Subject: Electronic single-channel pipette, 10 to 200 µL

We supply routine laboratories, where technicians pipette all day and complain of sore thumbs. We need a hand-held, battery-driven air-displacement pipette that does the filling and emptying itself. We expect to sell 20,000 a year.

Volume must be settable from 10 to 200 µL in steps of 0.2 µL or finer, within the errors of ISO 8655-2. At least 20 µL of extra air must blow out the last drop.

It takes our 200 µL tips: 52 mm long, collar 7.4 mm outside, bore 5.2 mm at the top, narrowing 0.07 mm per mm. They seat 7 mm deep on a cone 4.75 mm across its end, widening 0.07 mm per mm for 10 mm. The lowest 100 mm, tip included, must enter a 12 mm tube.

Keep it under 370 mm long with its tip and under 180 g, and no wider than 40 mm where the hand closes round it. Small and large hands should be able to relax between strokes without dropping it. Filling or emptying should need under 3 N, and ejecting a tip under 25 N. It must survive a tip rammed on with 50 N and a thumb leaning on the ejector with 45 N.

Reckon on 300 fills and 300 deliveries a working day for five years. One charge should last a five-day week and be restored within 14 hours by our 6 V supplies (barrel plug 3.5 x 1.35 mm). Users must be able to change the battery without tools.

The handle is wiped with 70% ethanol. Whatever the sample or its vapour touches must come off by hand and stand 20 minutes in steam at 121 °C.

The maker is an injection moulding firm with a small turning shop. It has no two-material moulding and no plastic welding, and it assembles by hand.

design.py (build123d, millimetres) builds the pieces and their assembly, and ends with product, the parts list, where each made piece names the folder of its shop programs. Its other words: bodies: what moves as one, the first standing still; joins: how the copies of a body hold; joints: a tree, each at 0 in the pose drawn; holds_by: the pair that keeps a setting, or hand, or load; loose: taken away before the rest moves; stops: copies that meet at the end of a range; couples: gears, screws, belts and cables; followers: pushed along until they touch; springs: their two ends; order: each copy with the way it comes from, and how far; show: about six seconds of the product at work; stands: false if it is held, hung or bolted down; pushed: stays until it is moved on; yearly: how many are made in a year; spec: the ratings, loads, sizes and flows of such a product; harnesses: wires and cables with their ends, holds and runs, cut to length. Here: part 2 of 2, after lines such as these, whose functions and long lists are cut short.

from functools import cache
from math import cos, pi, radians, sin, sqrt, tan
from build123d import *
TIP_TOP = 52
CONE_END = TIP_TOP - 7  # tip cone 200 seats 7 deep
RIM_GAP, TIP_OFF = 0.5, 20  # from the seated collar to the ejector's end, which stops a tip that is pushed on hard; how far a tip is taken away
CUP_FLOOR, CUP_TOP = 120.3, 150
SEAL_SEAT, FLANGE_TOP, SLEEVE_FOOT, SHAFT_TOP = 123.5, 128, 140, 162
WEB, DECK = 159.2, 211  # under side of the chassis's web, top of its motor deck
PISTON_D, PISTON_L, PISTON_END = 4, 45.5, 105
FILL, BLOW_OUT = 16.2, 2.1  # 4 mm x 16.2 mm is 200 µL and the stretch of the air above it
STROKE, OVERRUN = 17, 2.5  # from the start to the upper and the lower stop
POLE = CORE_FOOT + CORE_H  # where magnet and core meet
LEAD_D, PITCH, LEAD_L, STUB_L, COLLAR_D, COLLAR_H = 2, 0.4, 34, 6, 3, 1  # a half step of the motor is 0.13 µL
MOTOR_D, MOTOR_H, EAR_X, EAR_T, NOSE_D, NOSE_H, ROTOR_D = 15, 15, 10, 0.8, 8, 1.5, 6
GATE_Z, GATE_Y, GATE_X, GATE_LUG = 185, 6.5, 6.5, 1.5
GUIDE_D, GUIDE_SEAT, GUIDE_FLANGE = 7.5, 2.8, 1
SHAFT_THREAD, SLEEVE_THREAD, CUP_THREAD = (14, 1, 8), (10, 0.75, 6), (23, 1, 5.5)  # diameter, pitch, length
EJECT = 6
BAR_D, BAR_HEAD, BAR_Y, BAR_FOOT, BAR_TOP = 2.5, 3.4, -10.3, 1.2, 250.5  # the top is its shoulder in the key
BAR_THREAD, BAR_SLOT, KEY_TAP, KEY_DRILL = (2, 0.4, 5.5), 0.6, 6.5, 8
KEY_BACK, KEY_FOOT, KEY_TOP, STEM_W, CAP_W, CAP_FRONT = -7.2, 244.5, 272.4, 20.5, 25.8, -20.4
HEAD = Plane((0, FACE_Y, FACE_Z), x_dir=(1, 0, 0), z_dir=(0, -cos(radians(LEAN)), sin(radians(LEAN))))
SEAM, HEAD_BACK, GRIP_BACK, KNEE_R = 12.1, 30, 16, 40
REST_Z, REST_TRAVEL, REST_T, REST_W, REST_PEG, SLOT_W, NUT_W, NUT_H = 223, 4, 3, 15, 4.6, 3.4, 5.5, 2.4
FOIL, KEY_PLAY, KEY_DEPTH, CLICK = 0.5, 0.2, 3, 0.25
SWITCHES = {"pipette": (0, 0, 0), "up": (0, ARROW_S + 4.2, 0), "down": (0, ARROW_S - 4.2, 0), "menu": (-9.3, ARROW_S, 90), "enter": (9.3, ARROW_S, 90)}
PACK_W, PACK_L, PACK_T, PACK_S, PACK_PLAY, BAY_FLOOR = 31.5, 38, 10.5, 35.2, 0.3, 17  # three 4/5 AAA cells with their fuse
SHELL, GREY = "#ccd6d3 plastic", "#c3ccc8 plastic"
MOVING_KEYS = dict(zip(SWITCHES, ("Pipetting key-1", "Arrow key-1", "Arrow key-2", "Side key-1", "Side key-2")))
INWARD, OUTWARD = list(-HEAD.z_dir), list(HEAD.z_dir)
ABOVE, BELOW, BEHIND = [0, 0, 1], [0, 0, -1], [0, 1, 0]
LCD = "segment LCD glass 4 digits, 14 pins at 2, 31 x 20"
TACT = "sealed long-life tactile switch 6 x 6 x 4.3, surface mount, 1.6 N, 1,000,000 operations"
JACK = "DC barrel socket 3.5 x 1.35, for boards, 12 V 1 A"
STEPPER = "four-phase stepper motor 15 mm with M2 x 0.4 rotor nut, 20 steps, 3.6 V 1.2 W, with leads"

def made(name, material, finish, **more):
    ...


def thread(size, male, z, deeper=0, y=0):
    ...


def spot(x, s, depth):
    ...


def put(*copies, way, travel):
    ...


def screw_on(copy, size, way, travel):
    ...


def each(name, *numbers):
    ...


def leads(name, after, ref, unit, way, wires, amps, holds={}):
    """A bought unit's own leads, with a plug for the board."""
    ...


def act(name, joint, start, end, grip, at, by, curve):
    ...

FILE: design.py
def key_press(name):
    return act("key press", name, 0, CLICK, MOVING_KEYS[name], spot(*SWITCHES[name][:2], -0.9), ["switch dome"], [[0, 0.2], [0.15, 1.6], [0.22, 0.8], [CLICK, 2]])


product = {
    "name": "Electronic single-channel pipette, 200 µL",
    "yearly": 20000,
    "stands": False,
    "pieces": {
        **made("Front shell", "PC-ABS", SHELL), **made("Rear shell", "PC-ABS", SHELL),
        **made("Battery door", "PC-ABS", SHELL), **made("Finger rest", "PC-ABS", SHELL),
        **made("Faceplate", "PC", "#10141f plastic"), **made("Window", "PC", "clear"), **made("Display pad", "foam", "black foam"),
        **made("Battery pad", "foam", "black foam", folder="display_pad"),
        **made("Arrow key", "ABS", "#7d868c plastic"), **made("Side key", "ABS", "#7d868c plastic"), **made("Pipetting key", "ABS", "#a9b6bb plastic"),
        **made("Ejector key", "acetal (POM)", "#f0c81e plastic", threads=[thread((*BAR_THREAD[:2], KEY_TAP), False, BAR_TOP, y=BAR_Y)]),
        **made("Push bar", "stainless steel 304", "stainless steel", threads=[thread(BAR_THREAD, True, BAR_TOP - WEB, -BAR_THREAD[1])]),
        **made("Board", "FR4", "green"),
        **made("Chassis", "PBT-GF30", SHELL, threads=[thread(SHAFT_THREAD, False, SHAFT_TOP - SHAFT_THREAD[2])]),
        **made("Magnet carrier", "PA6", "black plastic"),
        **made("Lead screw", "stainless steel 304", "stainless steel", threads=[thread((LEAD_D, PITCH, LEAD_L), True, COLLAR_H, -PITCH)]),
        **made("Piston", "stainless steel 316", "polished stainless steel"), **made("Iron core", "stainless steel 430", "stainless steel"),
        **made("Retention sleeve", "PPS-GF40", "beige plastic", threads=[thread(SLEEVE_THREAD, True, 0)]),
        **made("Piston guide", "PVDF", "white plastic"), **made("Thrust ring", "PVDF", "white plastic"),
        **made("Shaft", "PP", GREY, threads=[thread(SHAFT_THREAD, True, SHAFT_TOP - SHAFT_THREAD[2]), thread(SLEEVE_THREAD, False, SLEEVE_FOOT, GUIDE_FLANGE)]),
        **made("Upper ejector", "PP", GREY, threads=[thread(CUP_THREAD, True, -CUP_THREAD[2])]),
        **made("Lower ejector", "PP", GREY, threads=[thread(CUP_THREAD, False, CUP_TOP - CUP_THREAD[2])]),
        **made("Seal spring", "stainless steel 304", "stainless steel"), **made("Ejector spring", "stainless steel 304", "stainless steel"),
        **made("Key spring", "stainless steel 304", "stainless steel"),
        "Tip": {"bought": "pipette tip 200 µL", "material": "PP medical", "finish": "#e2ebe6 plastic", "grams": 0.33},  # a consumable that the pipette only holds
        "Motor": {"bought": STEPPER, "material": "steel", "finish": "zinc steel", "grams": 13},
        "Rotor nut": {"bought": STEPPER, "material": "pom", "finish": "black plastic", "grams": 1.5, "threads": [thread((LEAD_D, PITCH, MOTOR_H - 2), False, 0)]},
        "Home sensor": {"bought": "slotted optical switch, 3 mm gap, 3 V logic output, with leads", "material": "pc", "finish": "black plastic", "grams": 0.5},
        "Display glass": {"bought": LCD, "material": "glass", "finish": "#a6c4a0 paint", "grams": 4},
        "Display pins": {"bought": LCD, "material": "tinned bronze", "finish": "tin", "grams": 0.35},
        "Switch": {"bought": TACT, "material": "pa6", "finish": "black plastic", "grams": 0.25},
        "Switch button": {"bought": TACT, "material": "pom", "finish": "grey plastic", "grams": 0.025},
        "Charging socket": {"bought": JACK, "material": "pbt", "finish": "black plastic", "grams": 0.41},
        "Socket contacts": {"bought": JACK, "material": "brass, nickel-plated", "finish": "nickel", "grams": 0.16},  # drawn as sold, clipped after soldering
        "Battery": {"bought": "NiMH battery pack 3.6 V 600 mAh, with resettable fuse and leads", "material": "steel", "finish": "green plastic", "grams": 31},
        "Magnet": {"bought": "MAGNET 4x6"},
        "O-ring": {"bought": "ORING 3.8x1.2", "material": "rubber FKM"},  # 60 Shore A, greased
        "Screw": {"bought": "TAPPING 2.2x6.5"}, "Chassis screw": {"bought": "TAPPING 2.2x9.5"}, "Case screw": {"bought": "TAPPING 2.2x13"},
        "Clamp screw": {"bought": "ISO7380 M3x8"},
        "Clamp nut": {"bought": "square nut M3, 5.5 x 5.5 x 2.4", "material": "steel", "finish": "zinc steel", "grams": 0.45, "threads": [thread((3, 0.5, NUT_H), False, 0)]}},
    "bodies": {
        "frame": ["Rear shell-1"], "rotor": ["Rotor nut-1"],
        "plunger": ["Lead screw-1", "Magnet carrier-1", "Magnet-1", "Iron core-1", "Piston-1"],
        "ejector key": ["Ejector key-1", "Push bar-1"], "ejector sleeve": ["Upper ejector-1", "Lower ejector-1"],
        "tip": ["Tip-1"], "finger rest": ["Finger rest-1", "Clamp screw-1", "Clamp nut-1"],
        # a key only lies on its button, which does not follow it out through its play
        **{f"{name} key": [key, f"Switch button-{n}"] for n, (name, key) in enumerate(MOVING_KEYS.items(), 1)}},
    "joins": [
        ["Faceplate-1", "Front shell-1", "glue"], ["Window-1", "Front shell-1", "glue"], ["Window-1", "Faceplate-1", "glue"], ["Display pad-1", "Board-1", "glue"],
        ["Display glass-1", "Display pad-1", "glue"], ["Battery pad-1", "Battery door-1", "glue"],
        *[[part, "Board-1", "solder"] for part in ("Display pins-1", "Socket contacts-1", *each("Switch", 1, 2, 3, 4, 5))],
        ["Battery door-1", "Rear shell-1", "snap"], ["Seal spring-1", "Thrust ring-1", "press"],
        ["Lead screw-1", "Magnet carrier-1", "press"], ["Magnet-1", "Magnet carrier-1", "glue"], ["Iron core-1", "Magnet-1", "magnet"],
        ["Piston-1", "Iron core-1", "press"], ["Piston guide-1", "Retention sleeve-1", "press"]],
    "joints": [
        {"name": "motor", "type": "hinge", "on": "frame", "moves": "rotor", "at": [0, 0, DECK + MOTOR_H / 2], "axis": BELOW, "range": [-OVERRUN * 360 / PITCH, STROKE * 360 / PITCH]},
        {"name": "piston", "type": "slide", "on": "frame", "moves": "plunger", "at": [0, 0, POLE], "axis": ABOVE, "range": [-OVERRUN, STROKE]},
        {"name": "eject", "type": "slide", "on": "frame", "moves": "ejector key", "at": [0, BAR_Y, DECK], "axis": BELOW, "range": [0, EJECT]},
        {"name": "sleeve", "type": "slide", "on": "frame", "moves": "ejector sleeve", "at": [0, 0, CUP_TOP], "axis": BELOW, "range": [0, EJECT]},
        {"name": "tip", "type": "slide", "on": "frame", "moves": "tip", "at": [0, 0, TIP_TOP], "axis": BELOW, "range": [0, TIP_OFF], "loose": True, "holds_by": ["Tip-1", "Shaft-1"]},
        # the rest slides only while its screw is loosened
        {"name": "rest", "type": "slide", "on": "frame", "moves": "finger rest", "at": [0, GRIP_BACK, REST_Z], "axis": ABOVE, "range": [-REST_TRAVEL, REST_TRAVEL], "holds_by": ["Finger rest-1", "Rear shell-1"]},
        *[{"name": name, "type": "slide", "on": "frame", "moves": f"{name} key", "at": spot(x, s, 0), "axis": INWARD, "range": [-KEY_PLAY, CLICK]} for name, (x, s, _) in SWITCHES.items()]],
    "stops": [
        {"joint": "piston", "at": -OVERRUN, "between": ["Iron core-1", "Piston guide-1"]}, {"joint": "piston", "at": STROKE, "between": ["Iron core-1", "Retention sleeve-1"]},
        {"joint": "eject", "at": 0, "between": ["Push bar-1", "Chassis-1"]}, {"joint": "eject", "at": EJECT, "between": ["Ejector key-1", "Front shell-1"]},
        {"joint": "sleeve", "at": 0, "between": ["Lower ejector-1", "Shaft-1"]},
        {"joint": "rest", "at": -REST_TRAVEL, "between": ["Finger rest-1", "Rear shell-1"]}, {"joint": "rest", "at": REST_TRAVEL, "between": ["Clamp screw-1", "Rear shell-1"]},
        *[{"joint": name, "at": -KEY_PLAY, "between": [key, "Front shell-1"]} for name, key in MOVING_KEYS.items()],
        *[{"joint": name, "at": CLICK, "between": [f"Switch button-{n}", f"Switch-{n}"]} for n, name in enumerate(SWITCHES, 1)]],
    "couples": [{"follows": "piston", "drive": "motor", "ratio": PITCH / 360, "between": ["Lead screw-1", "Rotor nut-1"]}],
    "followers": [{"joint": "sleeve", "between": ["Upper ejector-1", "Push bar-1"], "toward": -1}, {"joint": "tip", "between": ["Tip-1", "Lower ejector-1"], "pushed": True}],
    "springs": [
        {"copy": "Ejector spring-1", "from": ["frame", [0, 0, FLANGE_TOP]], "to": ["ejector sleeve", [0, 0, CUP_TOP]]},
        {"copy": "Key spring-1", "from": ["frame", [0, BAR_Y, DECK]], "to": ["ejector key", [0, BAR_Y, KEY_FOOT]]}],
    "order": [
        {"put": ["Rear shell-1"]}, put("Clamp nut-1", way=[0, -1, 0], travel=30), put("Finger rest-1", way=BEHIND, travel=40), put("Clamp screw-1", way=BEHIND, travel=45),
        {"group": "carrier", "steps": [{"put": ["Magnet carrier-1"]}, put("Magnet-1", way=BELOW, travel=10), put("Lead screw-1", way=ABOVE, travel=15)]},
        {"group": "drive", "steps": [
            {"put": ["Chassis-1"]}, put("@carrier", way=ABOVE, travel=65), put("Motor-1", "Rotor nut-1", way=ABOVE, travel=25), put(*each("Screw", 5, 6), way=ABOVE, travel=25),
            put("Home sensor-1", way=BEHIND, travel=15), put(*each("Screw", 7, 8), way=BEHIND, travel=15)]},
        put("@drive", way=[0, -1, 0], travel=70), put(*each("Chassis screw", 1, 2), way=OUTWARD, travel=30),
        {"group": "electronics", "steps": [
            {"put": ["Board-1"]}, put(*each("Switch", 1, 2, 3, 4, 5), *each("Switch button", 1, 2, 3, 4, 5), way=OUTWARD, travel=10), put("Charging socket-1", "Socket contacts-1", way=INWARD, travel=10),
            put("Display pad-1", way=OUTWARD, travel=10), put("Display glass-1", "Display pins-1", way=OUTWARD, travel=12)]},
        {"group": "front", "steps": [
            {"put": ["Front shell-1"]}, put("Window-1", way=OUTWARD, travel=25), put("Faceplate-1", way=OUTWARD, travel=25), put(*MOVING_KEYS.values(), way=INWARD, travel=25),
            put("@electronics", way=INWARD, travel=25), put(*each("Screw", 1, 2, 3, 4), way=INWARD, travel=25)]},
        put("@front", way=OUTWARD, travel=60), put(*each("Case screw", 1, 2, 3, 4, 5, 6), way=INWARD, travel=40),
        put("Push bar-1", way=BELOW, travel=115), put("Key spring-1", way=ABOVE, travel=90), put("Ejector key-1", way=ABOVE, travel=90),
        {"group": "door", "steps": [{"put": ["Battery door-1"]}, put("Battery pad-1", way=OUTWARD, travel=15)]},
        put("Battery-1", way=INWARD, travel=25), put("@door", way=INWARD, travel=20),
        {"group": "piston", "steps": [{"put": ["Piston-1"]}, put("Iron core-1", way=ABOVE, travel=10)]},
        {"group": "piston unit", "steps": [{"put": ["Retention sleeve-1"]}, put("@piston", way=BELOW, travel=20), put("Piston guide-1", way=BELOW, travel=45)]},
        {"group": "seal", "steps": [{"put": ["Thrust ring-1"]}, put("O-ring-1", way=BELOW, travel=5), put("Seal spring-1", way=ABOVE, travel=5)]},
        {"group": "shaft", "steps": [
            {"put": ["Shaft-1"]}, put("@seal", way=ABOVE, travel=45), screw_on("@piston unit", SLEEVE_THREAD, ABOVE, 65), put("Ejector spring-1", way=ABOVE, travel=50)]},
        {"group": "lower unit", "steps": [
            {"put": ["Lower ejector-1"]}, put("@shaft", way=ABOVE, travel=110), screw_on("Upper ejector-1", CUP_THREAD, ABOVE, 35)]},
        screw_on("@lower unit", SHAFT_THREAD, BELOW, 30), put("Tip-1", way=BELOW, travel=12)],
    "harnesses": [
        leads("Motor leads", "@drive", "J2", {"on": "Motor-1", "at": [4.5, 3, DECK + MOTOR_H], "out": ABOVE, "row": [0, 1, 0]}, [22, [7, 11, 234], "tape", 68, [11, 13, 255], [10, 22, 272], [9, 13, 272], [7, 3, 255]],
              {"A1": "AWG30 orange", "A2": "AWG30 yellow", "B1": "AWG30 brown", "B2": "AWG30 black", "VBAT": "AWG30 red"}, 0.33, {"tape": [7, 12.8, 242]}),
        leads("Sensor leads", "@drive", "J3", {"on": "Home sensor-1", "at": [-2.5, GATE_Y + 4.5, GATE_Z + 2.3], "out": ABOVE, "row": [1, 0, 0]},
              [25, [-8, 11, 200], "low", 35, [-7.5, 10, 224], "high", 68, [-11, 13, 255], [-10, 22, 272], [-9, 13, 272], [-7, 3, 255]],
              {"SENSOR": "AWG30 red", "HOME": "AWG30 white", "GND": "AWG30 black"}, 0.01, {"low": [-8.2, 12.6, 209], "high": [-7, 13.2, 242]}),
        leads("Battery leads", "Ejector key-1", "J4", {"on": "Battery-1", "at": spot(-8.5, PACK_S - PACK_L / 2, BAY_FLOOR + 3), "out": list(-HEAD.y_dir), "row": [1, 0, 0]},
              [65, spot(-8.5, 3, 19), spot(0, -3, 18), spot(8.5, 3, 20), spot(7, 12, 23)], {"VBAT": "AWG28 red", "GND": "AWG28 black"}, 0.35)],
    "spec": {
        "volts": 3.6, "watts": 1.2, "mates": [["Shaft-1", "tip cone 200"], ["Tip-1", "tip 200"]],
        # only the tip meets the sample, the rest its vapour; only the lower unit is autoclaved
        "wetted": ["Tip-1", "Shaft-1", "Piston-1", "O-ring-1"], "meets": ["water", "ethanol", "autoclave"], "range_c": [15, 121],
        "flows": [{"of": "air", "bar": 0.05, "in": [0, 0, TIP_TOP / 2], "out": [0, 0, PISTON_END - OVERRUN - 1], "bore": 2}],
        "work": [{"drive": "motor", "by": "motor", "out": "piston", "travel": STROKE + OVERRUN, "newtons": 3.5, "rated": 1.5},
                 {"drive": "eject", "by": "finger", "out": "sleeve", "travel": EJECT, "newtons": 10}],
        "loads": [{"on": "Shaft-1", "newtons": 50, "way": ABOVE, "at": [0, 0, CONE_END]}, {"joint": "eject", "newtons": 45}],
        "acts": [
            {"act": "lift", "mate": "bench", "grip": "Front shell-1", "at": [0, 0, DECK], "curve": [[0, 0], [1, 1.6], [100, 1.6]], "source": "worked"},
            *map(key_press, ("enter", "menu", "up", "down")),
            act("tip on", "tip", TIP_OFF, 0, "Tip-1", [0, 0, TIP_TOP - 4], [["Tip-1", "Shaft-1"]], [[TIP_OFF, 0], [0.6, 0], [0, 12]]),
            key_press("pipette"),
            act("tip eject", "eject", 0, EJECT, "Ejector key-1", [0, -13, KEY_TOP - 3], ["Ejector spring-1", "Key spring-1", ["Tip-1", "Shaft-1"]],
                [[0, 4.1], [RIM_GAP, 4.4], [RIM_GAP + 0.1, 13], [RIM_GAP + 0.6, 4.7], [EJECT, 7.4]])]},
    "show": [
        {"move": {"pipette": CLICK}, "seconds": 0.3}, {"move": {"pipette": 0, "motor": FILL * 360 / PITCH}, "seconds": 1.2},
        {"move": {"pipette": CLICK}, "seconds": 0.3}, {"move": {"pipette": 0, "motor": -BLOW_OUT * 360 / PITCH}, "seconds": 1.2}, {"move": {"motor": 0}, "seconds": 0.3},
        {"move": {"eject": RIM_GAP}, "seconds": 0.4}, {"move": {"eject": EJECT, "tip": EJECT - RIM_GAP}, "seconds": 0.7}, {"move": {"tip": TIP_OFF}, "seconds": 0.3}, {"move": {"eject": 0}, "seconds": 0.8}],
}
